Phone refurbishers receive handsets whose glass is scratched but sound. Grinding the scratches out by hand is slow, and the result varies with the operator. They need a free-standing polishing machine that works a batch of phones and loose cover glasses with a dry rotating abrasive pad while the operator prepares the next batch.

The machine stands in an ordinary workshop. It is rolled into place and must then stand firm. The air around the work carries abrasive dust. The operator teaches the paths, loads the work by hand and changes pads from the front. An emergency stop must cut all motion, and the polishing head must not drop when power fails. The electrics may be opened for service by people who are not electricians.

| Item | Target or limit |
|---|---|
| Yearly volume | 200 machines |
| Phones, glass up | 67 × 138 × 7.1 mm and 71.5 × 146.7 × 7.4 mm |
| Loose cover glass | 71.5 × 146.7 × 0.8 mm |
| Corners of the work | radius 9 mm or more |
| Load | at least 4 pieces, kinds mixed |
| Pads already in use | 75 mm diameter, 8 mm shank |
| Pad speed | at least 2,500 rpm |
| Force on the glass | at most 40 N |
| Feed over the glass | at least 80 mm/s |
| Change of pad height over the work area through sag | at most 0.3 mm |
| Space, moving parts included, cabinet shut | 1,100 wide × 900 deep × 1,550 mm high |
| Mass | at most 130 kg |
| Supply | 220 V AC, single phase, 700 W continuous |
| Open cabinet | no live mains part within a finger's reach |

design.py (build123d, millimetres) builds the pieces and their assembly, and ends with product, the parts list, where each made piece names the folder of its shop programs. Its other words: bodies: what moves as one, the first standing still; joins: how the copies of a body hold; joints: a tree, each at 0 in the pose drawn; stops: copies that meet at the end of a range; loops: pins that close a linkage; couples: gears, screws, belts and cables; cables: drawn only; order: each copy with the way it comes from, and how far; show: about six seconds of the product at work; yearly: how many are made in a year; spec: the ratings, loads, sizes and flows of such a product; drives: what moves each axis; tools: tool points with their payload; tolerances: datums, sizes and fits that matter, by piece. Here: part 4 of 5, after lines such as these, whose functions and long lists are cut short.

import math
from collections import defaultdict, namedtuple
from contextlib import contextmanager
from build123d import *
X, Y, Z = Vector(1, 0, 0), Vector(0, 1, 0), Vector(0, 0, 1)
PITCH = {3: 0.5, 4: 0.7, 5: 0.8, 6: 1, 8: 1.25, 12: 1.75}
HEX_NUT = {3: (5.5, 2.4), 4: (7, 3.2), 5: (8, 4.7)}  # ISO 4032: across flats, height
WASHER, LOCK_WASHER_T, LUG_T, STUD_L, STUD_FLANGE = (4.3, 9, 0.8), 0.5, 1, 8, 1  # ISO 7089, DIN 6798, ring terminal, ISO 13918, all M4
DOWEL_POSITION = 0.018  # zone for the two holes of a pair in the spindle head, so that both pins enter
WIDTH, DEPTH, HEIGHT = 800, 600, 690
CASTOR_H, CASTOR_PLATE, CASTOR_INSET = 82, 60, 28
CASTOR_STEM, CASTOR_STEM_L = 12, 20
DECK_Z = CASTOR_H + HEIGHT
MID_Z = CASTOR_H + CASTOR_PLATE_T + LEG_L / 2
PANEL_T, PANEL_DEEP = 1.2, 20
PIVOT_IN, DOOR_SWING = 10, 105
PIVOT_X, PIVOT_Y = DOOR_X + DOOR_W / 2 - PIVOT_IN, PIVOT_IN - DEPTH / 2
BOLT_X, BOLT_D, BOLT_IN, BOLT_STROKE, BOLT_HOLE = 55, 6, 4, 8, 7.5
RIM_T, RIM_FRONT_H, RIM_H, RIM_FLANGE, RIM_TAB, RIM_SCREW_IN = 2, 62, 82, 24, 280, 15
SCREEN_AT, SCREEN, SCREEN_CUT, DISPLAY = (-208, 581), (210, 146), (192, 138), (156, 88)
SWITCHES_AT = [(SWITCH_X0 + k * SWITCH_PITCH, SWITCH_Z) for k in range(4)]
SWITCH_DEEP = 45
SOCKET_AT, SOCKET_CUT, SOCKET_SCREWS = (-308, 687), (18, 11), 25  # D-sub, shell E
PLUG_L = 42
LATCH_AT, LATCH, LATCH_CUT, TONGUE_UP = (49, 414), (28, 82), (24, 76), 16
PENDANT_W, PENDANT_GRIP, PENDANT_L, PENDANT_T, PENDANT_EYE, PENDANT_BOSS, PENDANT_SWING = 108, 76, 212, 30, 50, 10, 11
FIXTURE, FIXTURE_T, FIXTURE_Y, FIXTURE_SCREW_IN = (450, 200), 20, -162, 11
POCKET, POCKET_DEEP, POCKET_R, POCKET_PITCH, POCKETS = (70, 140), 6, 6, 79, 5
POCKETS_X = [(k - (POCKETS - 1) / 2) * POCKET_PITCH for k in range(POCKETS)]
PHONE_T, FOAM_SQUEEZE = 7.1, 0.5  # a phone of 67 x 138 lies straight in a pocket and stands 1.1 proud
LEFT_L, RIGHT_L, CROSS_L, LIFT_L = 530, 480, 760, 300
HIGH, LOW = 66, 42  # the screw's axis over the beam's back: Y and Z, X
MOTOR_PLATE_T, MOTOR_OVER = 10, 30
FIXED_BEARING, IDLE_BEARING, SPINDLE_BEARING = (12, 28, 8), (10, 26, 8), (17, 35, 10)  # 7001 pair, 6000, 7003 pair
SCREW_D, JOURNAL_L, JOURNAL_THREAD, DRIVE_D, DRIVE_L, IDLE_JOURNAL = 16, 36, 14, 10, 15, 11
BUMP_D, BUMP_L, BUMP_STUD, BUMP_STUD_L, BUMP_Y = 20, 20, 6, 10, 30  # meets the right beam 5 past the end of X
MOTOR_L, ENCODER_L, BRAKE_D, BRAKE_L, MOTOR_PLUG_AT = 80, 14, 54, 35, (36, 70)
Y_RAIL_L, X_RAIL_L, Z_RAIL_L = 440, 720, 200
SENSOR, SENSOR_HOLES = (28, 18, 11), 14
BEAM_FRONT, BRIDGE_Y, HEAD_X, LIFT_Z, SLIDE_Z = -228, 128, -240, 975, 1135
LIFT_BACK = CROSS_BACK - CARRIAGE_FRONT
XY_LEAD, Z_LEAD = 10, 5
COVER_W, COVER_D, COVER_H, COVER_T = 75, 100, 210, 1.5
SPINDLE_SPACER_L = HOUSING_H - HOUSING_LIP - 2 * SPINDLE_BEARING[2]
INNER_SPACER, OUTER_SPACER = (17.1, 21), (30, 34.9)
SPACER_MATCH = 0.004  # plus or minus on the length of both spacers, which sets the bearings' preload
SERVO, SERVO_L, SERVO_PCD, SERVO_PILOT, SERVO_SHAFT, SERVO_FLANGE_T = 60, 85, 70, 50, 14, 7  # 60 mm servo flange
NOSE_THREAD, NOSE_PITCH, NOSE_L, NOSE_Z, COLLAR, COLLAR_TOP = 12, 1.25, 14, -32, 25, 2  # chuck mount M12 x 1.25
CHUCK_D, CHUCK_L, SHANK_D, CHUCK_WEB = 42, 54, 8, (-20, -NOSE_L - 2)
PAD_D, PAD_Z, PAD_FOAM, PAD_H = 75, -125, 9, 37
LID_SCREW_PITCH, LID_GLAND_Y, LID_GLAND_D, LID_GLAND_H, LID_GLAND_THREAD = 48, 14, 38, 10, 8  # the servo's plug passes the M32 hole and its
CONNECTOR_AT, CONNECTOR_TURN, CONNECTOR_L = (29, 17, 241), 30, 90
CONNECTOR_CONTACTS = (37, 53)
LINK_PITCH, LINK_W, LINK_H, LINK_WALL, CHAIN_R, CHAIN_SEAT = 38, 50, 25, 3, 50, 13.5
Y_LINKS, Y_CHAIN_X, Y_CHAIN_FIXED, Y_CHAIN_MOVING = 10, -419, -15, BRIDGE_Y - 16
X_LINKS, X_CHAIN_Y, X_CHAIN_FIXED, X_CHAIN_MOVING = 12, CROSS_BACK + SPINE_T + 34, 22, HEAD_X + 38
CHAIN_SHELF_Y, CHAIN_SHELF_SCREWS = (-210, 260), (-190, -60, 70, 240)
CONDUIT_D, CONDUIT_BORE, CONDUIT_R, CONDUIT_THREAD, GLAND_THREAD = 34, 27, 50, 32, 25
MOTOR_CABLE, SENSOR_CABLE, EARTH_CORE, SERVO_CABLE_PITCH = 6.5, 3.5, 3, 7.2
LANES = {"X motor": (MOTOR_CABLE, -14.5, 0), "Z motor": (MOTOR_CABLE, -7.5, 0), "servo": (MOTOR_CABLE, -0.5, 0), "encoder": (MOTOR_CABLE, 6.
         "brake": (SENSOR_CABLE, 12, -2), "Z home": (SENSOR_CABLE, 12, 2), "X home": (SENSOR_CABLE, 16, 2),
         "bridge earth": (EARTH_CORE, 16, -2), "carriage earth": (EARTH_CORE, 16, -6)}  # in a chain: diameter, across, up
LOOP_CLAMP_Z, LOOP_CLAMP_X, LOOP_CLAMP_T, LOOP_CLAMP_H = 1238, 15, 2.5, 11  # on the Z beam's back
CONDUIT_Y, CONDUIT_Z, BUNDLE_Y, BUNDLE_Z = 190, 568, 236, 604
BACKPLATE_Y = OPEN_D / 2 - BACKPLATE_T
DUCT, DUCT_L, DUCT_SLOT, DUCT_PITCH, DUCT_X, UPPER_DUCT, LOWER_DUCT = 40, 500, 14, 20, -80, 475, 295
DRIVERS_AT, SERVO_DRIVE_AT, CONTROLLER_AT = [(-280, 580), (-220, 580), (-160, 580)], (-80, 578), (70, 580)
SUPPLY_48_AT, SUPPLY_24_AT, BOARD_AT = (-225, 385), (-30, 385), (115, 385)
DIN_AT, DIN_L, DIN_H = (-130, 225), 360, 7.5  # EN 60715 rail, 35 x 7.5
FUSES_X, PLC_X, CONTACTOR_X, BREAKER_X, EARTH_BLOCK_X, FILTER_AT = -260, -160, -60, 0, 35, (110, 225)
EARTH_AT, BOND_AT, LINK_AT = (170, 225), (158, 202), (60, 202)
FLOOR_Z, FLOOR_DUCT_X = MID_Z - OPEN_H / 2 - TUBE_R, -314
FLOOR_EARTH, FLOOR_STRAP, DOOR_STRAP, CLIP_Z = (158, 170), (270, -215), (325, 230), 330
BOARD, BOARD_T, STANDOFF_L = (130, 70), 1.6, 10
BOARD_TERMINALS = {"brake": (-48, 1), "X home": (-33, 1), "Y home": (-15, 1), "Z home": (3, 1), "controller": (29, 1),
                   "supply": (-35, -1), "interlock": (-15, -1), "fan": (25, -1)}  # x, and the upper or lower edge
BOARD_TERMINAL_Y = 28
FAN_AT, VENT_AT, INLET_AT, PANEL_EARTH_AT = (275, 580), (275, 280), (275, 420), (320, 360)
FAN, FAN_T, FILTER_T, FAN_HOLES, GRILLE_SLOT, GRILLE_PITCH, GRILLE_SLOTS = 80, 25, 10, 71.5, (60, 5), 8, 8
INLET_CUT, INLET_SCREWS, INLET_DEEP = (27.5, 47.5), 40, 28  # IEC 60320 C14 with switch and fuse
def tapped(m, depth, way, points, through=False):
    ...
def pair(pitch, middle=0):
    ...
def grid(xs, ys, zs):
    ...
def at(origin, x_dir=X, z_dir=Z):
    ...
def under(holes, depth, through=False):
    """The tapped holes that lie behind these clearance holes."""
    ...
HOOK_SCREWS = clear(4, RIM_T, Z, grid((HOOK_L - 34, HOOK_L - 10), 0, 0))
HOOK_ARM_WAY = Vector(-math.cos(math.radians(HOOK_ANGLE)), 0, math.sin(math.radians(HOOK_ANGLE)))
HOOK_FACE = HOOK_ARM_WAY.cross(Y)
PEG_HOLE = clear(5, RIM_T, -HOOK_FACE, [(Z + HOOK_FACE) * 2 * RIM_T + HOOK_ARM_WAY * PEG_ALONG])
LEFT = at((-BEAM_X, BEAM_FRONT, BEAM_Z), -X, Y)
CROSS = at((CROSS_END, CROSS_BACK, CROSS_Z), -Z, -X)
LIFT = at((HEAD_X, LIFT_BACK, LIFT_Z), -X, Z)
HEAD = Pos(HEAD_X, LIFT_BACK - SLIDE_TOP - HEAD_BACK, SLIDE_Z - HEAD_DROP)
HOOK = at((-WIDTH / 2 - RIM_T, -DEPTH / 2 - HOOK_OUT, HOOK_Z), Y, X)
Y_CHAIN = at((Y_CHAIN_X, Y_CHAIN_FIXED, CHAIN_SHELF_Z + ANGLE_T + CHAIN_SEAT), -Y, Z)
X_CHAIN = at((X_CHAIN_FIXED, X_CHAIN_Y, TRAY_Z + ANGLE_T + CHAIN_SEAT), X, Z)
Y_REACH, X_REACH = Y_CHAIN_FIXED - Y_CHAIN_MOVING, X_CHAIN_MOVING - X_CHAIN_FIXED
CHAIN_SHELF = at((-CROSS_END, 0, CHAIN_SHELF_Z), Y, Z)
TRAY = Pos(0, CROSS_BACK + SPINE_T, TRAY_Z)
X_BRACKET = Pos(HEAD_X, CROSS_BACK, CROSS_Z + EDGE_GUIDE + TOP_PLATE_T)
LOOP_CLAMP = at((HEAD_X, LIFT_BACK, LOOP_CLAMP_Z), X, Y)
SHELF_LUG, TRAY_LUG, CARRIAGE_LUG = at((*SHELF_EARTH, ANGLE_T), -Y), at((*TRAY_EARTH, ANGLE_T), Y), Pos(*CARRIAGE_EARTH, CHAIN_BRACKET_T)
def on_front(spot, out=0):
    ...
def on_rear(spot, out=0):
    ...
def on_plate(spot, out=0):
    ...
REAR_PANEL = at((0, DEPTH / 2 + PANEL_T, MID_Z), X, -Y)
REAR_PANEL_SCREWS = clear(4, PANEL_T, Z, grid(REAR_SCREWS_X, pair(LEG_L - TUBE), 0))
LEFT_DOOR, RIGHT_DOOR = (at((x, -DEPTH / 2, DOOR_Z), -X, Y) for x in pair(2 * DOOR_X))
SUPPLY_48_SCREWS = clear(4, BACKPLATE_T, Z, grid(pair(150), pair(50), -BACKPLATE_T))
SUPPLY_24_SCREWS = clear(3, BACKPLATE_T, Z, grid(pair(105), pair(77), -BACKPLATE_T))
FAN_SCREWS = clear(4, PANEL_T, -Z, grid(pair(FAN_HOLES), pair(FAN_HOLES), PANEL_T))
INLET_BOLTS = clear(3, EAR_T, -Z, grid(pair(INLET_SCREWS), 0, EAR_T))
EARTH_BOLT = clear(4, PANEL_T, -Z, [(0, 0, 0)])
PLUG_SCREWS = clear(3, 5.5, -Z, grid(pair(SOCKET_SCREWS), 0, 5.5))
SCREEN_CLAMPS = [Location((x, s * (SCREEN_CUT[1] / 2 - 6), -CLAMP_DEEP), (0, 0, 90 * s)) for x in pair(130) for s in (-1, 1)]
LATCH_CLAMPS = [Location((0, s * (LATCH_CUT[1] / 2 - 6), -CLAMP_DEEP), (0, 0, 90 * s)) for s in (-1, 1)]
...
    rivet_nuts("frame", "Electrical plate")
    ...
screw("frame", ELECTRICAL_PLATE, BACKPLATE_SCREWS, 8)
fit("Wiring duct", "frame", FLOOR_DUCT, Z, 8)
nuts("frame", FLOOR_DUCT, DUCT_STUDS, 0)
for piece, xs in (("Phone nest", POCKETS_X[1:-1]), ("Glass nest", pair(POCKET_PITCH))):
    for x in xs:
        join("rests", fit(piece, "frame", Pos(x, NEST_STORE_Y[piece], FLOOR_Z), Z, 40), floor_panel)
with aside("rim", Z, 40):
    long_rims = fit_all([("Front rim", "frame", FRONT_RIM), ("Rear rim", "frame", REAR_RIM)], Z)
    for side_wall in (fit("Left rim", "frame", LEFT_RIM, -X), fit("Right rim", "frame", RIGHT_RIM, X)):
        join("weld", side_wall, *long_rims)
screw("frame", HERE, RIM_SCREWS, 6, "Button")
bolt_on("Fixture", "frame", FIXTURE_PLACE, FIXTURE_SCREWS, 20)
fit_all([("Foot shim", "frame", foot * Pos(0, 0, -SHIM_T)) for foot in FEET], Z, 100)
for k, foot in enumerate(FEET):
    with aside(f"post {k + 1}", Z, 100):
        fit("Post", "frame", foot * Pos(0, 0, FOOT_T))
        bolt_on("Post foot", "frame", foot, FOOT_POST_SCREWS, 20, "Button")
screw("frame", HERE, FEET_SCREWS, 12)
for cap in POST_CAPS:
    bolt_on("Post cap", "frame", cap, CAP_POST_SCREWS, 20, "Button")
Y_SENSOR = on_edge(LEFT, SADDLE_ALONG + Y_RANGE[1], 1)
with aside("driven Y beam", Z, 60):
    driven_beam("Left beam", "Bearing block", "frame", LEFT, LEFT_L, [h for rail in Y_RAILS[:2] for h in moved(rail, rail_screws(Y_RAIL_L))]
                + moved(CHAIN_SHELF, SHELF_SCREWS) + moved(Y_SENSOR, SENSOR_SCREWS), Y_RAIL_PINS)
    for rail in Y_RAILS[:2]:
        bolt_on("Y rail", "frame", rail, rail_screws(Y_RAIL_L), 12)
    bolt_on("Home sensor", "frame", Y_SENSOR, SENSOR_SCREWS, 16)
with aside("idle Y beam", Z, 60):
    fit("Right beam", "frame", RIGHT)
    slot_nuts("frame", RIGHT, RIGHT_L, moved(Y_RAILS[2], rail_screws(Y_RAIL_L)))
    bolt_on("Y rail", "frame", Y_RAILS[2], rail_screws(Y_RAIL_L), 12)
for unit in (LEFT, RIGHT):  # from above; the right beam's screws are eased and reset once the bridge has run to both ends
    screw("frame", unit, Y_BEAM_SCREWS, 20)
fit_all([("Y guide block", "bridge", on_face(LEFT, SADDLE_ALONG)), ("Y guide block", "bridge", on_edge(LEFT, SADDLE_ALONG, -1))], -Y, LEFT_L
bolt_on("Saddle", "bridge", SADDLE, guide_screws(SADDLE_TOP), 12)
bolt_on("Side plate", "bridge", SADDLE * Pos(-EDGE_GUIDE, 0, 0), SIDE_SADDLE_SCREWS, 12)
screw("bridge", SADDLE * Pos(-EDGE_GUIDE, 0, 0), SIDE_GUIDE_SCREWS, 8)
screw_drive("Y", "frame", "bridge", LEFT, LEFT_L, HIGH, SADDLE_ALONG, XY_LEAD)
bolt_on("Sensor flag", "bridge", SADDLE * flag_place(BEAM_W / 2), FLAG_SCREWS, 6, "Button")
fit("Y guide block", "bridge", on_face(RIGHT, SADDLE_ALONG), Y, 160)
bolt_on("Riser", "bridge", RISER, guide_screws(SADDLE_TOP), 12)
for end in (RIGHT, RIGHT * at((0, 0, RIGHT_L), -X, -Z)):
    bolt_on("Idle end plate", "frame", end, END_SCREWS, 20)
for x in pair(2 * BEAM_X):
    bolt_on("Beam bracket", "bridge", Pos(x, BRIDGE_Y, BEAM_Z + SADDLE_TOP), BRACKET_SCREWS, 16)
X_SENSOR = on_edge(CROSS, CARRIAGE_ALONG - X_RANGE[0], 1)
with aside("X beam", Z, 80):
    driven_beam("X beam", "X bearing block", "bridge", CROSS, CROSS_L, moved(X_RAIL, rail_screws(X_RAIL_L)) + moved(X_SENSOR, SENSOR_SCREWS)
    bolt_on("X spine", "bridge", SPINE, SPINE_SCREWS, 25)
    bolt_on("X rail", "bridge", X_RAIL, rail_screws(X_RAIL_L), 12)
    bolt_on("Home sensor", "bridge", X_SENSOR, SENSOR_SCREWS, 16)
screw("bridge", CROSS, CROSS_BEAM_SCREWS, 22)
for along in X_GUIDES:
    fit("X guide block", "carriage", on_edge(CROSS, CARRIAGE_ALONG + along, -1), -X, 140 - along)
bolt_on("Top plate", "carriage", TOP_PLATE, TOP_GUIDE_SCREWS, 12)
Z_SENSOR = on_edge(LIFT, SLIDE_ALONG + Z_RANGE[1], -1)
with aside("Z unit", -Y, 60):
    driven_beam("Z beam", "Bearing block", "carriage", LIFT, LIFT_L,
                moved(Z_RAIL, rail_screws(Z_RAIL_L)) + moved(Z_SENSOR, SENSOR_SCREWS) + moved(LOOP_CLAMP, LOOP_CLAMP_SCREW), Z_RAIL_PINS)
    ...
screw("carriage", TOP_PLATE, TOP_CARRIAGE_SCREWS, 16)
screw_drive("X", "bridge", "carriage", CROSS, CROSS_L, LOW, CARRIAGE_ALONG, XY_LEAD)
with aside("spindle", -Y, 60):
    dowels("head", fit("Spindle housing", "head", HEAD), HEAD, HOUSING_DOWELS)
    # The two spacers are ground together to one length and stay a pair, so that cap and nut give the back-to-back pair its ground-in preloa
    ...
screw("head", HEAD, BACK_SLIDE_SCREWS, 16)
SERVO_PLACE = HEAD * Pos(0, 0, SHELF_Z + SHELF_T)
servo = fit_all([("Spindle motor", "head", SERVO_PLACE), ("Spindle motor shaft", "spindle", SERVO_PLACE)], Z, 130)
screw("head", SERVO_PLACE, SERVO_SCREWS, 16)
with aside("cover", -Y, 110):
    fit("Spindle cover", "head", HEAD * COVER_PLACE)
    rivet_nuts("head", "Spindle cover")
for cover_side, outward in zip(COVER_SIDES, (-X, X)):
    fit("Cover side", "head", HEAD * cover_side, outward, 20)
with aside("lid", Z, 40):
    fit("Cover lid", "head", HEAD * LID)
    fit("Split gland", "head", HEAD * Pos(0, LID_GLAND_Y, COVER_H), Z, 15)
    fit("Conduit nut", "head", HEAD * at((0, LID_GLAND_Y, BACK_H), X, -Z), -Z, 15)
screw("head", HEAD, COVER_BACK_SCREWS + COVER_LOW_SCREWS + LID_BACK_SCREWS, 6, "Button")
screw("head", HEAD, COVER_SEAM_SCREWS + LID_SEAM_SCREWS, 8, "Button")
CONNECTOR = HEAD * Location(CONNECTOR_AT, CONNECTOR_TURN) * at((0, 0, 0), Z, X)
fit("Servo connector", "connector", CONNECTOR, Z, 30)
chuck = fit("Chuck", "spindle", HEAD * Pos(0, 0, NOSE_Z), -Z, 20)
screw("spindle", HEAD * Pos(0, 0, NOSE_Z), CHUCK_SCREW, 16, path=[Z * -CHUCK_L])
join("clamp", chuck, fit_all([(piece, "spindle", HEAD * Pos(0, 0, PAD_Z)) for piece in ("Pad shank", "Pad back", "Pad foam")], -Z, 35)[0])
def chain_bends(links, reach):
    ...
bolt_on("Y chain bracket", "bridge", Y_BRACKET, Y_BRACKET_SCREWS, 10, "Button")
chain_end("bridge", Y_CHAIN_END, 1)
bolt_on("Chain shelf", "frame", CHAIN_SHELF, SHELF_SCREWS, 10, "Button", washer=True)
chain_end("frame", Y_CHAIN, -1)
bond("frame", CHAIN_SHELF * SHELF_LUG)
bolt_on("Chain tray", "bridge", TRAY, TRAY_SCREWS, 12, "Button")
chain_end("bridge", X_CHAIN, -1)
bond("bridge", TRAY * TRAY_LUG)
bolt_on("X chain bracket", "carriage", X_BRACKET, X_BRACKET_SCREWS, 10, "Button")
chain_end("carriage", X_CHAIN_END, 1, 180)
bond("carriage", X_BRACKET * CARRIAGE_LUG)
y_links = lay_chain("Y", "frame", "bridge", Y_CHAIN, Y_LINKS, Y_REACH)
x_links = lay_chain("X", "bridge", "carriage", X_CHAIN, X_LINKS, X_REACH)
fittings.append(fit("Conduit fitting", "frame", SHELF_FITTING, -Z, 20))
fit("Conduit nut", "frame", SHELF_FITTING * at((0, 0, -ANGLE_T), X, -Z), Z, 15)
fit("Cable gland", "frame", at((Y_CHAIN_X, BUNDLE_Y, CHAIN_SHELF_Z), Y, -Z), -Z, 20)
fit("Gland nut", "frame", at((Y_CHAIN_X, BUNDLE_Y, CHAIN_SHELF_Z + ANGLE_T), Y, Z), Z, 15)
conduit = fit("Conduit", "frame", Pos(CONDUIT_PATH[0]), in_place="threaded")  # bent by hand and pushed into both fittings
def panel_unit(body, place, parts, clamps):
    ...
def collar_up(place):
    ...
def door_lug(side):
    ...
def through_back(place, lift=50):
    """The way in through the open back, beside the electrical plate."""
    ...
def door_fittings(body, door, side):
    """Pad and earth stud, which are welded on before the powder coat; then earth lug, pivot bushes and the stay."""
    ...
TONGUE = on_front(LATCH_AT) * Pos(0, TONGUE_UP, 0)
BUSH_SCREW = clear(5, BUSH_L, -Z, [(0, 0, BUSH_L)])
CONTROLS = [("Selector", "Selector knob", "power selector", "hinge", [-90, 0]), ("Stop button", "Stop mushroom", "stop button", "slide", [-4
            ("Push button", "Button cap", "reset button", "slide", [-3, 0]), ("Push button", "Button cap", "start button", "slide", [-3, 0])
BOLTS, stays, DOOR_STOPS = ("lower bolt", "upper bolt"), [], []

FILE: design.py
# Two bevelled spring bolts snap into the frame and hold the left door, and the latch's tongue holds the right door behind the left one.
joint("left door", "hinge", "frame", Pos(-PIVOT_X, PIVOT_Y, MID_Z), -Z, range=[0, DOOR_SWING], after={"latch": 90, **dict.fromkeys(BOLTS, BOLT_STROKE)})
joint("right door", "hinge", "frame", Pos(PIVOT_X, PIVOT_Y, MID_Z), range=[0, DOOR_SWING], after={"latch": 90})
with aside("right door", -Y, 350):
    door_fittings("right door", fit("Right door", "right door", RIGHT_DOOR), 1)
    panel_unit("right door", on_front(LATCH_AT), [(piece, "right door", on_front(LATCH_AT)) for piece in ("Latch", "Latch button")], LATCH_CLAMPS)
    fit("Latch tongue", "latch", TONGUE, Y, 30)
with aside("left door", -Y, 350):
    left_door = fit("Left door", "left door", LEFT_DOOR)
    for place in on_rails(-BOLT_X):
        join("weld", left_door, fit("Bolt case", "left door", place, Y, 30))
    door_fittings("left door", left_door, -1)
    panel_unit("left door", on_front(SCREEN_AT), [("Touchscreen", "left door", on_front(SCREEN_AT)), ("Touchscreen glass", "left door", on_front(SCREEN_AT, 4))], SCREEN_CLAMPS)
    for spot, (case, knob, name, kind, stroke) in zip(SWITCHES_AT, CONTROLS):
        fit_all([(case, "left door", on_front(spot)), (knob, name, on_front(spot))], -Y)
        fit("Switch nut", "left door", on_front(spot, -PANEL_T) * Rot(180, 0, 0), Y)
        joint(name, kind, "left door", on_front(spot, 8), range=stroke)  # springs, detents and the stop's twist release lie inside the units
    join("glue", left_door, fit("Cable clip", "left door", at((FLOOR_DUCT_X, PANEL_T - DEPTH / 2, CLIP_Z), X, Y), Y))
    fit("Pendant socket", "left door", on_front(SOCKET_AT), Y)
    bolt_on("Pendant plug", "left door", on_front(SOCKET_AT), PLUG_SCREWS, 10)
for k, (name, place) in enumerate(zip(BOLTS, on_rails(-BOLT_X)), 1):
    knob = place * at(BOLT_TAP[0].at, X, Y)
    fit("Bolt pin", name, place, path=through_back(place, 80))
    fit("Bolt knob", name, knob, path=through_back(knob))
    # The bolt's own spring, undrawn inside its case, keeps it shot
    joint(name, "slide", "left door", place * Pos(0, 0, 20), range=[0, BOLT_STROKE], holds_by=[f"Bolt case-{k}", f"Bolt pin-{k}"])
for pivot in on_rails(-PIVOT_X) + on_rails(PIVOT_X):
    screw("frame", pivot, BUSH_SCREW, 14, "Button", path=through_back(pivot))
for body, stay, post in stays:
    DOOR_STOPS.append({"joint": body, "at": DOOR_SWING, "between": [stay, fit("Pivot bush", "frame", collar_up(post), path=through_back(post))]})
    screw("frame", post, BUSH_SCREW, 12, "Button", path=through_back(post))
joint("latch", "hinge", "right door", TONGUE * Pos(0, 0, -7), range=[0, 90])

# Rear panel
PANEL_LUG = on_rear(PANEL_EARTH_AT, -PANEL_T) * Rot(0, 180, 0)
with aside("rear panel", Y, 60):
    fit("Rear panel", "frame", REAR_PANEL)
    bolt_on("Mains inlet", "frame", on_rear(INLET_AT), INLET_BOLTS, 8, "Button")
    nuts("frame", on_rear(INLET_AT), INLET_BOLTS, PANEL_T)
    fit("Inlet boot", "frame", on_rear(INLET_AT), -Y, 40)
    screw("frame", on_rear(PANEL_EARTH_AT), EARTH_BOLT, 8, "Button")
    earth_lugs("frame", PANEL_LUG)
    for piece, spot, thickness, length in (("Fan", FAN_AT, FAN_T, 30), ("Air filter", VENT_AT, FILTER_T, 16)):
        bolt_on(piece, "frame", on_rear(spot, -PANEL_T), FAN_SCREWS, length, "Button", -Y)
        nuts("frame", on_rear(spot, -PANEL_T), FAN_SCREWS, thickness)
screw("frame", REAR_PANEL, REAR_PANEL_SCREWS, 10, "Button")

bolt_on("Pendant hook", "frame", HOOK, HOOK_SCREWS, 8, "Button")
nuts("frame", HOOK, HOOK_SCREWS, RIM_T)
PEG = HOOK * at(PEG_HOLE[0].at, HOOK_ARM_WAY, HOOK_FACE)
fit("Pivot bush", "frame", collar_up(PEG), way_of(PEG), 10)
screw("frame", PEG, BUSH_SCREW, 14, "Button")
nuts("frame", PEG, BUSH_SCREW, RIM_T)
PENDANT = PEG * Rot(0, 0, PENDANT_SWING) * Pos(0, PENDANT_EYE, PENDANT_BOSS)
with aside("pendant", way_of(PENDANT, Y), 25):
    fit_all([("Pendant", "pendant", PENDANT), ("Pendant glass", "pendant", PENDANT * Pos(0, PENDANT_DISPLAY_Y, PENDANT_T - 2)),
             ("Keypad frame", "pendant", PENDANT * Pos(0, KEYPAD_Y, PENDANT_T - 1)), ("Keypad", "pendant", PENDANT * Pos(0, KEYPAD_Y, PENDANT_T + 0.2))], -Y)
    bolt_on("Pendant plug", "pendant", PENDANT * PENDANT_PORT, PLUG_SCREWS, 10)
joint("pendant", "slide", "frame", PENDANT * Pos(0, -PENDANT_EYE, -PENDANT_BOSS), Y, range=[0, 150], loose=True)


# ---------------------------------------------------------------- cables
CABLES = []
WIRE_Y, GREEN_YELLOW = BACKPLATE_Y - TERMINAL_UP, "#9acd32"
EARTH_WIRE = f"{GREEN_YELLOW} plastic"


def run(body, d, *corners):
    """Stations along straight runs, with a bend of four diameters at each corner."""
    points = [Vector(p) for p in corners]
    points = [p for p, q in zip(points, points[1:]) if (q - p).length > 0.1] + points[-1:]
    ways = [(b - a).normalized() for a, b in zip(points, points[1:])]
    wanted = [0, *(4 * d * math.tan(math.radians(a.get_angle(b)) / 2) for a, b in zip(ways, ways[1:])), 0]
    room = [min(1, ((b - a).length - 1) / max(u + v, 0.1)) for a, b, u, v in zip(points, points[1:], wanted, wanted[1:])]
    stations = [[body, points[0], ways[0]]]
    for k in range(1, len(points) - 1):
        back = wanted[k] * min(room[k - 1], room[k])
        if back > 0.5:
            stations += [[body, points[k] - ways[k - 1] * back, ways[k - 1]], [body, points[k] + ways[k] * back, ways[k]]]
    return stations + [[body, points[-1], ways[-1]]]


def hanging(body, *points):
    """Stations along a free curve; the first and the last point only give its directions."""
    points = [Vector(p) for p in points]
    return [[body, b, ((b - a).normalized() + (c - b).normalized()).normalized()] for a, b, c in zip(points, points[1:], points[2:])]


def service_loop(start, end):
    """An S of slack for a door's swing, between a lead that rises on the frame and its hold on the door at the same height."""
    quarter = (Vector(end) - Vector(start)) / 4
    return [["frame", Vector(start) + quarter * k + Z * up * quarter.length, quarter.normalized() if up else -Z] for k, up in ((1, 1), (2, 0), (3, -1))]


def in_chain(links, across, up=0):
    return [[body, point_of(link, LINK_PITCH / 2, across, up), way_of(link, X)] for body, link in links]


def cable(d, *stretches, finish="black rubber"):
    CABLES.append({"d": d, "finish": finish, "through": [station for stretch in stretches for station in stretch]})


def terminal(spot, dx, dz):
    return Vector(spot[0] + dx, WIRE_Y, spot[1] + dz)


def board_terminal(name):
    x, edge = BOARD_TERMINALS[name]
    return terminal(BOARD_AT, x, edge * BOARD_TERMINAL_Y) + Y * 3


def rail_terminal(x, edge):
    return terminal((x, DIN_AT[1]), 0, edge * 40)


def to_duct(start, z):
    return [start, Vector(start.X, start.Y, z)]


def wire(d, colour, start, z, end, riser=None, end_z=None):
    """From a terminal into a duct and along it, past the ducts' ends to the other duct if need be, and out to a terminal."""
    between = [(riser, WIRE_Y, z), (riser, WIRE_Y, end_z)] if riser else []
    cable(d, run("frame", d, *to_duct(start, z), *between, *reversed(to_duct(end, end_z or z))), finish=f"{colour} plastic")


# On the electrical plate
INLET_BACK = point_of(on_rear(INLET_AT), 0, 0, -INLET_DEEP)
cable(6, run("frame", 6, INLET_BACK, (INLET_AT[0], WIRE_Y, INLET_AT[1]), (INLET_AT[0], WIRE_Y, 150), *reversed(to_duct(terminal(FILTER_AT, 0, -40), 150))))
cable(3, run("frame", 3, INLET_BACK - X * 8, (INLET_AT[0] - 8, WIRE_Y, INLET_AT[1]), (INLET_AT[0] - 8, WIRE_Y, 262), (EARTH_AT[0], BACKPLATE_Y - 3, 262),
             (EARTH_AT[0], BACKPLATE_Y - 3, EARTH_AT[1] + 18)), finish=EARTH_WIRE)
cable(3, run("frame", 3, INLET_BACK + X * 8, INLET_BACK + Vector(8, -26, 0), INLET_BACK + Vector(PANEL_EARTH_AT[0] - INLET_AT[0], -26, 0),
             point_of(PANEL_LUG, 0, INLET_AT[1] - PANEL_EARTH_AT[1], 3), point_of(PANEL_LUG, 0, 18, 3)), finish=EARTH_WIRE)
wire(5, "brown", terminal(FILTER_AT, -10, 40), LOWER_DUCT - 13, rail_terminal(BREAKER_X, 1))
wire(5, "brown", rail_terminal(BREAKER_X - 8, -1), 160, rail_terminal(CONTACTOR_X, -1))
wire(4, "brown", rail_terminal(BREAKER_X + 8, -1), 165, terminal(SUPPLY_24_AT, 10, -53.5), 190, LOWER_DUCT - 7)
wire(5, "brown", rail_terminal(CONTACTOR_X, 1), LOWER_DUCT - 13, terminal(SUPPLY_48_AT, 5, -62.5))
wire(5, "brown", rail_terminal(CONTACTOR_X + 18, 1), LOWER_DUCT, terminal(SERVO_DRIVE_AT, 21, -60), 200, UPPER_DUCT + 2)
wire(4, "red", terminal(SUPPLY_48_AT, 25, -62.5), LOWER_DUCT - 6, rail_terminal(FUSES_X, 1))
for k, driver in enumerate(DRIVERS_AT):
    wire(3.5, "red", rail_terminal(FUSES_X + 18 * (k - 1), -1), 168 - 5 * k, terminal(driver, -4, -50), -338 - 4 * k, UPPER_DUCT + 8 - 4 * k)
    wire(3, "blue", terminal(driver, 4, -50), UPPER_DUCT + 10 - 4 * k, terminal(CONTROLLER_AT, -50 + 20 * k, -60))
wire(3, "blue", terminal(SERVO_DRIVE_AT, 17, -60), UPPER_DUCT - 3, terminal(CONTROLLER_AT, -70, -60))
wire(3, "red", terminal(SUPPLY_24_AT, 28, -53.5), LOWER_DUCT + 13, board_terminal("supply"))
wire(3, "red", terminal(SUPPLY_24_AT, -28, -53.5), LOWER_DUCT + 13, rail_terminal(PLC_X + 40, 1))
wire(3, "blue", rail_terminal(CONTACTOR_X - 17, 1), LOWER_DUCT + 8, board_terminal("interlock"))
wire(3, "yellow", board_terminal("interlock") - X * 3, LOWER_DUCT + 16, terminal(SERVO_DRIVE_AT, 4, -60), 185, UPPER_DUCT + 4)
for start, end in zip([SERVO_DRIVE_AT, *DRIVERS_AT[:0:-1]], DRIVERS_AT[::-1]):  # the enable line, looped from drive to drive
    wire(2, "yellow", terminal(start, -5.5, -60 if start is SERVO_DRIVE_AT else -50), UPPER_DUCT + 12, terminal(end, 5.5, -50))
wire(3, "yellow", rail_terminal(PLC_X, 1), LOWER_DUCT - 2, rail_terminal(CONTACTOR_X - 22, 1))
wire(4, "blue", board_terminal("controller"), UPPER_DUCT - 4, terminal(CONTROLLER_AT, 30, -60))
wire(3, "blue", rail_terminal(PLC_X + 20, 1), LOWER_DUCT + 4, terminal(CONTROLLER_AT, 70, -60), 180, UPPER_DUCT + 6)
for pole, colour in zip(pair(5), ("red", "black")):
    x, low, high = 215 - pole, LOWER_DUCT + 12 + pole, FAN_AT[1] + pole
    cable(2, run("frame", 2, *to_duct(board_terminal("fan") + X * pole, low), (x, WIRE_Y, low), (x, 286, 540), (x, 286, high), (FAN_AT[0] - FAN / 2, 286, high)),
          finish=f"{colour} plastic")


# Earth from the plate to the earth block, and from there to both supplies and the servo drive
def earth_way(k):
    return rail_terminal(EARTH_BLOCK_X + (-13, -9.5, 0, 3.5, 7, 10.5)[k], 1)


cable(EARTH_CORE, run("frame", EARTH_CORE, point_of(on_plate(LINK_AT), 0, 18, 3), point_of(on_plate(LINK_AT), 0, 36, 3), point_of(on_plate(LINK_AT), 0, 36, 46),
                      point_of(on_plate(LINK_AT), 0, -45, 46), terminal((EARTH_BLOCK_X, LINK_AT[1]), 0, -45), rail_terminal(EARTH_BLOCK_X, -1)), finish=EARTH_WIRE)
wire(EARTH_CORE, GREEN_YELLOW, earth_way(0), LOWER_DUCT - 16, terminal(SUPPLY_48_AT, -15, -62.5))
wire(EARTH_CORE, GREEN_YELLOW, earth_way(1), LOWER_DUCT - 4, terminal(SUPPLY_24_AT, -10, -53.5))
wire(EARTH_CORE, GREEN_YELLOW, earth_way(5), LOWER_DUCT - 7, terminal(SERVO_DRIVE_AT, -15, -60), 195, UPPER_DUCT - 16)

# Earth from the plate to the frame, and from the frame to each door
cable(3, run("frame", 3, point_of(on_plate(BOND_AT), 0, -18, 3), (BOND_AT[0], BACKPLATE_Y - 3, FLOOR_Z + 3), point_of(FLOOR_LUGS[0], 0, 18, 3)), finish=EARTH_WIRE)
for side, lug in zip((-1, 1), FLOOR_LUGS[1:]):
    corner, on_door = point_of(lug, 0, 34, 3), point_of(door_lug(side), 0, 18, 3)
    risen = Vector(corner.X, corner.Y, on_door.Z)
    cable(3, run("frame", 3, point_of(lug, 0, 18, 3), corner, risen), service_loop(risen, on_door),
          [["left door" if side < 0 else "right door", on_door, Z]], finish=EARTH_WIRE)


# Along the floor duct to the left door, with a loop at its hinge
def door_lead(d, colour, lane, start, end):
    x, y, clipped, z = FLOOR_DUCT_X - 8 + 5 * lane, -236, PANEL_T + 4.6 - DEPTH / 2, start[-1].Z
    risen, on_door = (x, -170, CLIP_Z - 20), (x, clipped, CLIP_Z - 20)
    cable(d, run("frame", d, *start, (x, 160, z), (x, -170, z), risen), service_loop(risen, on_door),
          run("left door", d, on_door, (x, clipped, CLIP_Z + 22), (x, y, CLIP_Z + 55), (x, y, end.Z - 35), (end.X, y, end.Z), end), finish=f"{colour} plastic")


def from_rail(x, z):
    return [*to_duct(rail_terminal(x, -1), z), Vector(x, 160, z)]


for lane, (spot, x, colour) in enumerate(zip(SWITCHES_AT, (CONTACTOR_X - 19, CONTACTOR_X - 9, PLC_X + 30, PLC_X + 10), ("yellow", "yellow", "blue", "blue"))):
    for pole in (-1, 1):
        door_lead(2, colour, lane + pole / 4, from_rail(x + 2.5 * pole, FLOOR_Z + 14 + 5 * lane + 1.25 * pole), point_of(on_front(spot), 4 * pole, -3 * pole, -SWITCH_DEEP))
door_lead(3, "yellow", -1.7, from_rail(CONTACTOR_X + 19, FLOOR_Z + 33), point_of(on_front(SWITCHES_AT[1]), -4, -3, -SWITCH_DEEP))  # the stop's second contact
door_lead(5, "grey", 4.2, from_rail(PLC_X - 20, FLOOR_Z + 36), point_of(on_front(SCREEN_AT), -40, -30, -34))
door_lead(4, "grey", -1, [*to_duct(terminal(CONTROLLER_AT, 50, -60), UPPER_DUCT + 12), Vector(207, WIRE_Y, UPPER_DUCT + 12), Vector(207, WIRE_Y, FLOOR_Z + 10),
                          Vector(207, 160, FLOOR_Z + 10)], point_of(on_front(SOCKET_AT), 0, 0, -14))


# To the gantry
def up_conduit(d, start, z, dy, dx, top, *onward):
    """Along a duct, out of the left wall and up the conduit to the chain shelf."""
    shift = Vector(dx, dy, dx)
    path = [Vector(p) + shift for p in CONDUIT_PATH]
    return run("frame", d, *to_duct(start, z), (-352 + dx, start.Y, z), (-352 + dx, path[0].Y, path[0].Z), *path[1:-1], (path[-1].X, path[-1].Y, top), *onward)


def into(chain, across, up=0):
    return [point_of(chain, -110, across, up), point_of(chain, -12, across, up)]


def to_bridge(lane, start, z, dy, dx):
    (d, across, up), top = LANES[lane], Y_CHAIN.position.Z + 26
    return up_conduit(d, start, z, dy, dx, top, (Y_CHAIN_X + across, CONDUIT_Y - 50, top), *into(Y_CHAIN, across, up)) + in_chain(y_links, across, up)


def out_of_y_chain(lane, y):
    _, across, up = LANES[lane]
    start = point_of(Y_CHAIN, Y_REACH - 12, across, 2 * CHAIN_R - up)
    return [start, Vector(start.X, y, start.Z)]


def onto_tray(lane, end):
    first, corner = out_of_y_chain(lane, X_CHAIN_Y - 26)
    return run("bridge", LANES[lane][0], first, corner, (corner.X, end.Y + 12, end.Z + 4), (-340, end.Y, end.Z), end)


def over_bridge(lane):
    _, across, up = LANES[lane]
    return onto_tray(lane, point_of(X_CHAIN, -12, across, up)) + in_chain(x_links, across, up)


def out_of_x_chain(lane, z=None):
    _, across, up = LANES[lane]
    start = point_of(X_CHAIN, X_REACH - 12, across, 2 * CHAIN_R - up)
    return [start, Vector(HEAD_X - 30, start.Y, start.Z), Vector(HEAD_X - 30, start.Y, z)] if z else [start, Vector(HEAD_X - 48, start.Y, start.Z)]


X_PLUG, Y_PLUG, Z_PLUG = (point_of(unit, 0, height - MOTOR_PLUG_AT[0], length + MOTOR_PLATE_T + MOTOR_PLUG_AT[1])
                          for unit, height, length in ((CROSS, LOW, CROSS_L), (LEFT, HIGH, LEFT_L), (LIFT, HIGH, LIFT_L)))
X_HOME, Y_HOME, Z_HOME = point_of(X_SENSOR, 0, SENSOR[1] / 2, 8.5), point_of(Y_SENSOR, 0, 0, SENSOR[2]), point_of(Z_SENSOR, SENSOR[0] / 2, 0, 6)
BRAKE_LEAD = point_of(LIFT, 0, HIGH - BRAKE_D / 2, LIFT_L + MOTOR_PLATE_T + MOTOR_L + 18)
cable(MOTOR_CABLE, up_conduit(MOTOR_CABLE, terminal(DRIVERS_AT[1], 0, -50), UPPER_DUCT - 6, 7, -3, Y_PLUG.Z - 30, (Y_CHAIN_X + 14, CHAIN_SHELF_Y[1], Y_PLUG.Z - 30),
                              (Y_CHAIN_X, Y_PLUG.Y, Y_PLUG.Z - 30), Y_PLUG - Z * 30, Y_PLUG))
cable(SENSOR_CABLE, up_conduit(SENSOR_CABLE, board_terminal("Y home"), UPPER_DUCT - 12, -6, 4, Y_HOME.Z, Y_HOME))
cable(MOTOR_CABLE, to_bridge("X motor", terminal(DRIVERS_AT[0], 0, -50), UPPER_DUCT + 1, -7, -3),
      run("bridge", MOTOR_CABLE, *out_of_y_chain("X motor", X_PLUG.Y + 34), X_PLUG + Y * 34, X_PLUG))
cable(SENSOR_CABLE, to_bridge("X home", board_terminal("X home"), UPPER_DUCT - 15, -2, 4),
      run("bridge", SENSOR_CABLE, *out_of_y_chain("X home", 168), (Y_CHAIN_X + 16, 192, X_HOME.Z), (X_HOME.X, 192, X_HOME.Z), X_HOME))
cable(MOTOR_CABLE, to_bridge("Z motor", terminal(DRIVERS_AT[2], 0, -50), UPPER_DUCT - 13, 0, -3), over_bridge("Z motor"),
      run("carriage", MOTOR_CABLE, *out_of_x_chain("Z motor", 1225), (HEAD_X, LIFT_BACK + 10, 1290), (HEAD_X, LIFT_BACK + 10, Z_PLUG.Z), Z_PLUG))
cable(SENSOR_CABLE, to_bridge("brake", board_terminal("brake") - X * 2.5, UPPER_DUCT - 9, 2, 4), over_bridge("brake"),
      run("carriage", SENSOR_CABLE, *out_of_x_chain("brake", 1228), (HEAD_X, LIFT_BACK + 17, 1295), (HEAD_X, LIFT_BACK + 17, BRAKE_LEAD.Z), BRAKE_LEAD))
cable(SENSOR_CABLE, to_bridge("Z home", board_terminal("Z home"), UPPER_DUCT - 6, 6, 4), over_bridge("Z home"),
      run("carriage", SENSOR_CABLE, *out_of_x_chain("Z home", 1202), (Z_HOME.X, LIFT_BACK + 30, 1202), (Z_HOME.X, Z_HOME.Y, 1202), Z_HOME))


# Earth from the block to the chain shelf, the bridge and the carriage
def into_lug(lug, *before):
    return [*(point_of(lug, 0, y, z) for y, z in before), point_of(lug, 0, 18, 3)]


cable(EARTH_CORE, up_conduit(EARTH_CORE, earth_way(2), LOWER_DUCT - 10, -4, 8, Y_CHAIN.position.Z + 12, *into_lug(CHAIN_SHELF * SHELF_LUG, (58, 25), (34, 3))), finish=EARTH_WIRE)
cable(EARTH_CORE, to_bridge("bridge earth", earth_way(3), LOWER_DUCT + 2, 0, 8), onto_tray("bridge earth", *into_lug(TRAY * TRAY_LUG)), finish=EARTH_WIRE)
cable(EARTH_CORE, to_bridge("carriage earth", earth_way(4), LOWER_DUCT + 6, 4, 8), over_bridge("carriage earth"),
      run("carriage", EARTH_CORE, out_of_x_chain("carriage earth")[0], *into_lug(X_BRACKET * CARRIAGE_LUG, (59, 19.5), (30, 3))), finish=EARTH_WIRE)

# The servo's power and encoder cables keep apart from the conduit. Between the clamp on the Z beam and the gland in the lid they hang in a loop.
SERVO_TOP = point_of(SERVO_PLACE, 0, LID_GLAND_Y, SERVO_L)
for lane, dx, side in (("servo", -20, -1), ("encoder", 0, 1)):
    (d, across, _), apart, top = LANES[lane], side * SERVO_CABLE_PITCH / 2, Y_CHAIN.position.Z + 38
    leaving, clamped = out_of_x_chain(lane), point_of(LOOP_CLAMP, LOOP_CLAMP_X - apart, -8, LOOP_CLAMP_H / 2)
    cable(d, run("frame", d, *to_duct(terminal(SERVO_DRIVE_AT, dx, -60), UPPER_DUCT + apart), (-362 + apart, WIRE_Y, UPPER_DUCT + apart),
                 (-362 + apart, BUNDLE_Y, BUNDLE_Z + apart), (-472 + apart, BUNDLE_Y, BUNDLE_Z + apart), (-470 + apart, BUNDLE_Y, 700), (Y_CHAIN_X + apart, BUNDLE_Y, 860),
                 (Y_CHAIN_X + apart, BUNDLE_Y, top), (Y_CHAIN_X + across, CONDUIT_Y - 40, top), *into(Y_CHAIN, across)),
          in_chain(y_links, across), over_bridge(lane), run("carriage", d, *leaving, (clamped.X, clamped.Y, leaving[0].Z), clamped),
          hanging("carriage", clamped, *(Vector(HEAD_X + x, y, z + apart) for x, y, z in ((52, 102, 1274), (108, 100, 1268), (152, 72, 1254), (140, 25, 1257)))),
          run("connector", d, point_of(CONNECTOR, apart, 0, CONNECTOR_L), point_of(CONNECTOR, apart, 0, CONNECTOR_CONTACTS[1])))
    cable(d, run("connector", d, point_of(CONNECTOR, apart, 0, CONNECTOR_CONTACTS[0]), point_of(CONNECTOR, apart, 0, 0)),
          [["head", point_of(HEAD, -apart, LID_GLAND_Y, COVER_H + LID_GLAND_H), -Z], ["head", SERVO_TOP - X * apart, -Z]])

# The pendant's lead, with its spare length coiled and bound by a cable tie
LEAD_START, LEAD_END = point_of(PENDANT * PENDANT_PORT, 0, 0, PLUG_L), point_of(on_front(SOCKET_AT), 0, 0, PLUG_L)
LEAD_D, TIE_D, TIE_TAIL, TIE = 7, 2.5, 58, Location((-331, -340, 238), (0, 35, 0))
BOUND = [point_of(TIE, *spot) for spot in grid(pair(LEAD_D), pair(LEAD_D), 0)]
LEAD = [(-322, -350, 510), (-264, -352, 402), (-224, -348, 290), (-222, -345, 200), (-250, -345, 120), (-294, -345, 100), (-332, -345, 155), BOUND[2],
        (-288, -336, 262), (-246, -332, 202), (-256, -330, 128), (-298, -328, 108), (-334, -330, 165), BOUND[3], (-300, -340, 312), (-312, -358, 296),
        BOUND[0], (-356, -352, 190), (-364, -338, 166), (-354, -328, 196), BOUND[1], (-320, -332, 300), (-305, -336, 404), (-298, -350, 570), (-304, -372, 660)]
cable(LEAD_D, [["pendant", LEAD_START, way_of(PENDANT, -Y)]], hanging("left door", LEAD_START, *LEAD, Vector(LEAD[-1]) + Z), [["left door", LEAD_END, Y]])
ROUND_BUNDLE = [Vector(-LEAD_D - TIE_D, 0).rotate(Axis.Z, 45 * k) for k in range(-1, 9)]
cable(TIE_D, hanging("left door", *(point_of(TIE, *p) for p in ROUND_BUNDLE + [X * -TIE_TAIL, X * -2 * TIE_TAIL])), finish="white plastic")


# ---------------------------------------------------------------- show
def polishing_cycle():
    """The pad goes to the first pocket, polishes its length at the height of a phone's glass, does the fourth likewise, and lifts. The chains roll with their axes."""
    def over(pocket, end, lift):
        pad = Vector(POCKETS_X[pocket], FIXTURE_Y + end * (POCKET[1] - PAD_D + 30) / 2, DECK_Z + FIXTURE_T - POCKET_DEEP + PHONE_T - FOAM_SQUEEZE + lift)
        return pad - point_of(HEAD, 0, 0, PAD_Z)
    moves, here, turned = [], Vector(), 0
    for goal, seconds in ((over(0, 1, 45), 1), (over(0, 1, 0), 0.5), (over(0, -1, 0), 1), (over(0, -1, 45), 0.4), (over(3, -1, 45), 1.5),
                          (over(3, -1, 0), 0.4), (over(3, 1, 0), 1), (over(3, 1, 100), 0.7)):
        count = max(math.ceil(max(abs(goal.X - here.X), abs(goal.Y - here.Y)) / 12), 1)
        for k in range(1, count + 1):
            x, y, z = (round(v, 2) for v in here + (goal - here) * (k / count))
            turned += 720 * seconds / count
            move = {"X": x, "Y": y, "Z": z, "spindle": round(turned)}
            for axis, links, reach, travel in (("Y", Y_LINKS, Y_REACH, -y), ("X", X_LINKS, X_REACH, x)):
                drawn, now = chain_bends(links, reach), chain_bends(links, reach + travel)
                move.update({f"{axis} chain {n + 1}": round(now[n] - drawn[n], 2) for n in range(1, links - 1)})
            moves.append({"move": move, "seconds": round(seconds / count, 3), "steady": True})
        here = goal
    return moves


# ---------------------------------------------------------------- pieces
def thread(male, d, pitch, start, end):
    return {"male": male, "d": d, "pitch": pitch, "from": [0, 0, start], "to": [0, 0, end]}


def threads(holes):
    return [{"male": False, "d": h.size, "pitch": PITCH[h.size], "from": h.at, "to": h.at + h.way * h.depth} for h in holes if h.kind == "tap"]


def made(material, finish, *names):
    return {name: {"folder": name.lower().replace(" ", "_"), "material": material, "finish": finish} for name in names}


def bought(name, material, finish, grams, *tapping, **more):
    return {"bought": name, "material": material, "finish": finish, "grams": grams, **({"threads": tapping} if tapping else {}), **more}


def axis_parts(axis, beam, rail, lead):
    length = thread_length(beam)
    guide, drive = f"profile rail and carriage 15, low, {rail} long, 7.8 kN", f"ball screw and nut 16 x {lead}, thread {length} long, {10.8 if lead == XY_LEAD else 13.5} kN"
    return {f"{axis} rail": bought(guide, "bearing steel", "ground steel", round(1.25 * rail)),
            f"{axis} guide block": bought(guide, "bearing steel", "blackened steel", 150, *threads(GUIDE_TAPS)),
            f"{axis} ball screw": bought(drive, "bearing steel", "bright steel", round(1.45 * length + 45), thread(True, FIXED_BEARING[0], 1, JOURNAL_L, JOURNAL_L - JOURNAL_THREAD)),
            f"{axis} ball nut": bought(drive, "bearing steel", "blackened steel", 230)}


GREY, BRIGHT, ALU, BLACK, IVORY = "#dde2e1 paint", "stainless steel", "aluminium", "black plastic", "#e6e1d3 plastic"
STEPPER = "closed-loop NEMA stepper motor 23, 56 x 80, D shaft 8, 1.9 N m, 2.8 A, with 1000-line encoder"
BRAKED = "NEMA stepper motor 23, 56 x 80, D shaft 8, 1.9 N m, 2.8 A, with spring brake 24 V 5 W, 2 N m"
SERVO_MOTOR = "AC servo motor, 60 flange, 220 V 200 W, 0.64 N m, 3000 rpm, with encoder"
CASTOR, PAD = "levelling castor 60, stem M12 x 20, 250 kg", "backing pad 75, hook and loop, shank 8"
HMI, TEACH, LOCK = "touchscreen 7 inch, 24 V 6 W", "teach pendant with display and 28 keys, 24 V 2 W", "flush push-button cabinet latch 28 x 82"
SELECTOR, E_STOP, PUSH = "selector switch 22 mm, 2 positions, 1 NO, 24 V 3 A", "emergency stop 22 mm, head 40, twist release, 2 NC, 24 V 3 A", "industrial push button 22 mm, flush, 1 NO, 24 V 3 A"
SPRING_BOLT = "weld-on spring latch bolt, bevelled pin 6, stroke 8, spring 5 N"
CHAIN_ENDS, BUMPER = "cable drag chain end brackets 25 x 50, with strain-relief clamps", "rubber bump stop 20 x 20, stud M6 x 10"
INLET = "power entry module C14 with switch, fuse and insulating boot, 250 V 10 A"
PAIRED = {7001: ("angular contact ball bearing 7001 A, 12 x 28 x 8, sealed, of a face-to-face pair with light preload", 10),
          7003: ("angular contact ball bearing 7003 C, 17 x 35 x 10, sealed, of a back-to-back pair with light preload", 20)}
SWITCH_THREAD = thread(True, 22, 1, 0, -16)

PIECES = {
    **made("mild steel S235", GREY, "Deck", "Leg", "Door rail", "Rear rail", "Side rail", "Castor plate", "Plate carrier", "Door stop", "Door pad", "Frame pad"),
    **made("steel DC01", GREY, "Floor panel", "Left panel", "Right panel", "Rear panel", "Left door", "Right door"),
    **made("stainless steel 304", BRIGHT, "Front rim", "Rear rim", "Left rim", "Right rim", "Pendant hook", "Spindle cover", "Cover side", "Cover lid", "Foot shim"),
    **made("aluminium 6063-T6", ALU, "Post", "Left beam", "Right beam", "X beam", "X spine", "Z beam", "Chain shelf", "Chain tray"),
    **made("aluminium 6061-T6", ALU, "Post foot", "Post cap", "End plate", "X end plate", "Z end plate", "Idle end plate", "Motor plate", "X motor plate", "Bearing block",
           "X bearing block", "Saddle", "Side plate", "Riser", "Beam bracket", "Carriage", "Top plate", "Slide", "Back plate", "Motor shelf", "Spindle housing"),
    **made("mild steel S235", "blackened steel", "Bearing cap", "Spindle cap"),
    **made("steel DC01", "zinc steel", "Sensor flag", "Door stay"),
    **made("mild steel S235", "zinc steel", "Y chain bracket", "X chain bracket"),
    **made("steel C45", "blackened steel", "Screw spacer", "Inner spacer", "Outer spacer"),
    **made("steel C45", "ground steel", "Spindle shaft"),
    **made("brass C360", "brass", "Pivot bush"),
    **made("galvanised steel DX51D", "zinc steel", "Electrical plate"),
    **made("phenolic laminate", "#e8964a plastic", "Fixture"),
    **made("acetal (POM)", "white plastic", "Phone nest", "Glass nest"),
    **made("FR4", "green plastic", "Interface board"),
    **SCREWS,
    **DOWELS,
    **{f"Nut M{m}": {"bought": f"ISO4032 M{m}"} for m in HEX_NUT},
    "Washer": {"bought": "ISO7089 M4"},
    "Weld stud": bought("weld stud ISO 13918 PT M4 x 8", "steel", "copper", 0.7, thread(True, 4, PITCH[4], STUD_L, STUD_FLANGE)),
    "Toothed washer": bought("toothed lock washer DIN 6798 A 4.3", "spring steel", "zinc steel", 0.2),
    **{f"Slot nut M{m}": bought(f"T-slot nut for profile 20, slot 6, M{m}, steel", "steel", "zinc steel", 2.5, thread(False, m, PITCH[m], -0.4, -5.3)) for m in (4, 5)},
    **{f"Bearing 6000 {ring} ring": {"bought": "BEARING 6000"} for ring in ("inner", "outer")},
    **{f"Bearing {size} {ring} ring": bought(name, "bearing steel", "ground steel", grams) for size, (name, grams) in PAIRED.items() for ring in ("inner", "outer")},
    "V-ring": bought("V-ring shaft seal VA-25", "rubber NBR", "black rubber", 2),
    "Screw buffer": bought("urethane stopper for ball screw 16, 28 x 10, 90 Shore A", "TPU", BLACK, 5),
    "Bump stud": bought(BUMPER, "steel", "zinc steel", 7, thread(True, BUMP_STUD, PITCH[BUMP_STUD], 0, -BUMP_STUD_L)),
    "Bump stop": bought(BUMPER, "rubber NR", "black rubber", 7),
    "Circlip": bought("external circlip DIN 471 10 x 1", "spring steel", "blackened steel", 0.4, flexible=True),
    "Screw lock nut": bought("bearing lock nut M12 x 1, with locking set screw", "steel", "blackened steel", 10, thread(False, 12, 1, 0, 8)),
    "Spindle lock nut": bought("bearing lock nut M17 x 1, with locking set screw", "steel", "blackened steel", 22, thread(False, 17, 1, 0, 10)),
    **axis_parts("Y", LEFT_L, Y_RAIL_L, XY_LEAD),
    **axis_parts("X", CROSS_L, X_RAIL_L, XY_LEAD),
    **axis_parts("Z", LIFT_L, Z_RAIL_L, Z_LEAD),
    "Axis coupling": bought("flexible clamp coupling 34 x 38, bores 8 and 10, 6 N m", "aluminium", ALU, 80),
    "Spindle coupling": bought("flexible clamp coupling 34 x 38, bores 14 and 14, 6 N m", "aluminium", ALU, 72),
    "Axis motor": bought(STEPPER, "laminated steel", "black paint", 1150),
    "Axis motor shaft": bought(STEPPER, "stainless steel 303", "ground steel", 12),
    "Z motor flange": bought(BRAKED, "die-cast aluminium", ALU, 70),
    "Z motor stator": bought(BRAKED, "laminated steel", "black paint", 950),
    "Z motor brake": bought(BRAKED, "steel", "bright steel", 430),
    "Z motor shaft": bought(BRAKED, "stainless steel 303", "ground steel", 12),
    "Spindle motor": bought(SERVO_MOTOR, "laminated steel", "black paint", 950),
    "Spindle motor shaft": bought(SERVO_MOTOR, "steel", "ground steel", 50),
    "Chuck": bought("keyed drill chuck 1.5 to 10, mount M12 x 1.25, bored for a retaining screw", "steel", "bright steel", 290, thread(False, NOSE_THREAD, NOSE_PITCH, 0, CHUCK_WEB[1])),
    "Pad shank": bought(PAD, "steel", "zinc steel", 12),
    "Pad back": bought(PAD, "PA6", BLACK, 45),
    "Pad foam": bought(PAD, "foam", "#f0e23c plastic", 8),
    "Home sensor": bought("inductive proximity sensor, block, side sensing 5 mm, NPN, 24 V 10 mA", "PBT", BLACK, 15),
    "Chain link": bought("cable drag chain link 25 x 50, pitch 38, R50", "PA6", BLACK, 14),
    "Chain fixed end": bought(CHAIN_ENDS, "PA6", BLACK, 16),
    "Chain moving end": bought(CHAIN_ENDS, "PA6", BLACK, 16),
    "Chain clamp": bought(CHAIN_ENDS, "PA6", BLACK, 5),
    "Loop clamp": bought("twin cable clamp 2 x 6.5, lined, for M4", "PA6", BLACK, 3),
    "Conduit": bought("corrugated conduit hose 34", "PA6", BLACK, 60, flexible=True),
    "Conduit fitting": bought("conduit fitting 34 with locking clip, M32 x 1.5", "PA6", BLACK, 18, thread(True, CONDUIT_THREAD, 1.5, 0, -11)),
    "Conduit nut": bought("gland lock nut M32 x 1.5", "PA6", BLACK, 4, thread(False, CONDUIT_THREAD, 1.5, 0, 5)),
    "Cable gland": bought("cable gland M25 x 1.5 for two cables", "PA6", BLACK, 14, thread(True, GLAND_THREAD, 1.5, 0, -11)),
    "Gland nut": bought("gland lock nut M25 x 1.5", "PA6", BLACK, 3, thread(False, GLAND_THREAD, 1.5, 0, 5)),
    "Servo connector": bought("keyed in-line plug and socket, 4 power and 9 encoder poles", "PA6", BLACK, 35),
    "Split gland": bought("split cable gland M32 x 1.5 with strain relief, for two cables 6.5", "PA6", BLACK, 14, thread(True, CONDUIT_THREAD, 1.5, 0, -LID_GLAND_THREAD)),
    "Castor body": bought(CASTOR, "die-cast aluminium", "#efebe2 paint", 420, thread(True, CASTOR_STEM, PITCH[CASTOR_STEM], CASTOR_H, CASTOR_H + CASTOR_STEM_L)),
    "Castor wheel": bought(CASTOR, "PA6", BLACK, 45),
    "Castor foot": bought(CASTOR, "rubber NBR", "black rubber", 50),
    "Castor thumb wheel": bought(CASTOR, "PA6", "#b3261e plastic", 15),
    "Bolt case": bought(SPRING_BOLT, "mild steel", GREY, 45),
    "Bolt pin": bought(SPRING_BOLT, "steel", "bright steel", 15, *threads(BOLT_TAP)),
    "Bolt knob": bought(SPRING_BOLT, "steel", "bright steel", 3, thread(True, 3, PITCH[3], 0, -5)),
    "Cable clip": bought("self-adhesive flat cable clamp 38", "PA6", "white plastic", 4),
    "Panel clamp": bought("panel mounting clamp M3", "steel", "zinc steel", 5),
    "Latch": bought(LOCK, "zinc", "black paint", 110, *threads(clamp_taps(LATCH_CLAMPS))),
    "Latch button": bought(LOCK, "ABS", "#d0202a plastic", 2),
    "Latch tongue": bought(LOCK, "steel", "zinc steel", 30),
    "Touchscreen": bought(HMI, "ABS", BLACK, 560, *threads(clamp_taps(SCREEN_CLAMPS))),
    "Touchscreen glass": bought(HMI, "glass", "#f4f7fb plastic", 40),
    "Selector": bought(SELECTOR, "PA6", "chrome", 35, SWITCH_THREAD),
    "Selector knob": bought(SELECTOR, "PA6", BLACK, 6),
    "Stop button": bought(E_STOP, "PA6", "chrome", 45, SWITCH_THREAD),
    "Stop mushroom": bought(E_STOP, "PA6", "#e0242e plastic", 14),
    "Push button": bought(PUSH, "PA6", "chrome", 35, SWITCH_THREAD),
    "Button cap": bought(PUSH, "PC", "#13784f plastic", 3),
    "Switch nut": bought("panel nut M22 x 1", "PA6", BLACK, 2, thread(False, 22, 1, 0, 5)),
    "Pendant socket": bought("D-sub panel socket, 9 poles", "PBT", "zinc steel", 8, *threads(tapped(3, 4, -Z, grid(pair(SOCKET_SCREWS), 0, -PANEL_T)))),
    "Pendant plug": bought("D-sub plug with hood, 9 poles", "ABS", BLACK, 20),
    "Pendant": bought(TEACH, "ABS", IVORY, 300, *threads(PENDANT_TAPS)),
    "Pendant glass": bought(TEACH, "glass", "#f4f7fb plastic", 10),
    "Keypad frame": bought(TEACH, "PET", "#23283c plastic", 6),
    "Keypad": bought(TEACH, "PET", "#b4bcd8 plastic", 6),
    "Stepper driver": bought("stepper driver 20 to 50 V, 5.6 A peak, with encoder input", "aluminium", "black paint", 280),
    "Servo drive": bought("AC servo drive 220 V 200 W, 5 A peak, IP20, with earth terminal, enable input and torque-reached output", "PC-ABS V0", "dark grey plastic", 800),
    "Motion controller": bought("teach-type motion controller, 4 axes, 24 V 8 W", "steel", "dark grey paint", 520),
    "Motor supply": bought("switching supply with shrouded side terminals, IP20, 48 V 350 W", "aluminium", ALU, 760, *threads(under(SUPPLY_48_SCREWS, 5.5))),
    "Logic supply": bought("switching supply with shrouded side terminals, IP20, 24 V 108 W", "aluminium", ALU, 340, *threads(under(SUPPLY_24_SCREWS, 5.5))),
    "Standoff": bought("hexagon standoff male-female M3 x 10", "brass", "brass", 2, thread(True, 3, PITCH[3], 0, -5), thread(False, 3, PITCH[3], STANDOFF_L, STANDOFF_L - 6)),
    "DIN rail": bought("DIN rail 35 x 7.5, 360 long", "steel", "zinc steel", 120),
    "Fuse holder": bought("fuse holder for DIN rail, 3 poles, with 5 A fuses", "PA6 V0", "light grey plastic", 150),
    "Logic controller": bought("logic controller for DIN rail, 8 inputs, 6 outputs, 24 V 5 W", "PC-ABS V0", "dark grey plastic", 280),
    "Contactor": bought("contactor 3 poles 9 A with mirror auxiliary contacts, IP20, coil 24 V 3 W", "PA6 V0", "light grey plastic", 350),
    "Breaker": bought("residual-current circuit breaker 2 poles C6, 30 mA, 230 V, IP20", "PA6 V0", "white plastic", 220),
    "Earth block": bought("protective-earth terminal block for DIN rail, 10 ways, 4 mm2", "PA6 V0", EARTH_WIRE, 70),
    "Mains filter": bought("mains filter with shrouded terminals, IP20, 250 V 6 A", "steel", "zinc steel", 160),
    "Earth lug": bought("ring terminal M4, bare, 2.5 mm2", "copper", "tin", 2),
    "Wiring duct": bought("slotted wiring duct 40 x 40, 500 long", "PVC", "grey plastic", 130),
    "Fan": bought("fan 80 x 25, 24 V 2 W", "PBT", BLACK, 80),
    "Air filter": bought("air filter 80 with mat", "ABS", BLACK, 25),
    "Mains inlet": bought(INLET, "PA6 V0", BLACK, 30),
    "Inlet boot": bought(INLET, "PVC", BLACK, 8),
}
TOLERANCES = {
    **{piece: {"features": [{"at": h.at + h.way * h.depth / 2, "d": h.size, "size": "H7", "position": DOWEL_POSITION} for h in HOLES[piece] if h.kind == "dowel"]}
       for piece in ("Slide", "Back plate", "Spindle housing", "Motor shelf")},
    **{piece: {"datums": [[sum(ring) / 4, 0, 0]], "features": [{"at": [sum(ring) / 4, 0, SPINDLE_SPACER_L], "place": SPACER_MATCH}]}
       for piece, ring in (("Inner spacer", INNER_SPACER), ("Outer spacer", OUTER_SPACER))},
}


def copies(piece, shape):
    return [shape.moved(place) for place in PLACES[piece]]


if __name__ == "__main__":
    assembly = Compound(children=[
        *copies("Deck", make_deck()),  # Deck
        *copies("Leg", make_leg()),  # Leg
        *copies("Door rail", make_door_rail()),  # Door rail
        *copies("Rear rail", make_rear_rail()),  # Rear rail
        *copies("Side rail", make_side_rail()),  # Side rail
        *copies("Castor plate", make_castor_plate()),  # Castor plate
        *copies("Plate carrier", make_plate_carrier()),  # Plate carrier
        *copies("Floor panel", make_floor_panel()),  # Floor panel
        *copies("Frame pad", make_frame_pad()),  # Frame pad
        *copies("Door stop", make_door_stop()),  # Door stop
        *copies("Left panel", make_left_panel()),  # Left panel
        *copies("Right panel", make_right_panel()),  # Right panel
        *copies("Electrical plate", make_electrical_plate()),  # Electrical plate
        *copies("Interface board", make_interface_board()),  # Interface board
        *copies("Front rim", make_front_rim()),  # Front rim
        *copies("Rear rim", make_rear_rim()),  # Rear rim
        *copies("Left rim", make_left_rim()),  # Left rim
        *copies("Right rim", make_right_rim()),  # Right rim
        *copies("Fixture", make_fixture()),  # Fixture
        *copies("Phone nest", make_phone_nest()),  # Phone nest
        *copies("Glass nest", make_glass_nest()),  # Glass nest
        *copies("Foot shim", make_foot_shim()),  # Foot shim
        *copies("Post", make_post()),  # Post
        *copies("Post foot", make_post_foot()),  # Post foot
        *copies("Post cap", make_post_cap()),  # Post cap
        *copies("Left beam", make_left_beam()),  # Left beam
        *copies("Bearing block", make_bearing_block()),  # Bearing block
        *copies("Saddle", make_saddle()),  # Saddle
        *copies("Side plate", make_side_plate()),  # Side plate
        *copies("Bearing cap", make_bearing_cap()),  # Bearing cap
        *copies("Screw spacer", make_screw_spacer()),  # Screw spacer
        *copies("End plate", make_end_plate()),  # End plate
        *copies("Motor plate", make_motor_plate()),  # Motor plate
        *copies("Sensor flag", make_sensor_flag()),  # Sensor flag
        *copies("Right beam", make_right_beam()),  # Right beam
        *copies("Riser", make_riser()),  # Riser
        *copies("Idle end plate", make_idle_end_plate()),  # Idle end plate
        *copies("Beam bracket", make_beam_bracket()),  # Beam bracket
        *copies("X beam", make_x_beam()),  # X beam
        *copies("X spine", make_x_spine()),  # X spine
        *copies("X bearing block", make_x_bearing_block()),  # X bearing block
        *copies("Top plate", make_top_plate()),  # Top plate
        *copies("Z beam", make_z_beam()),  # Z beam
        *copies("Carriage", make_carriage()),  # Carriage
        *copies("Slide", make_slide()),  # Slide
        *copies("Z end plate", make_z_end_plate()),  # Z end plate
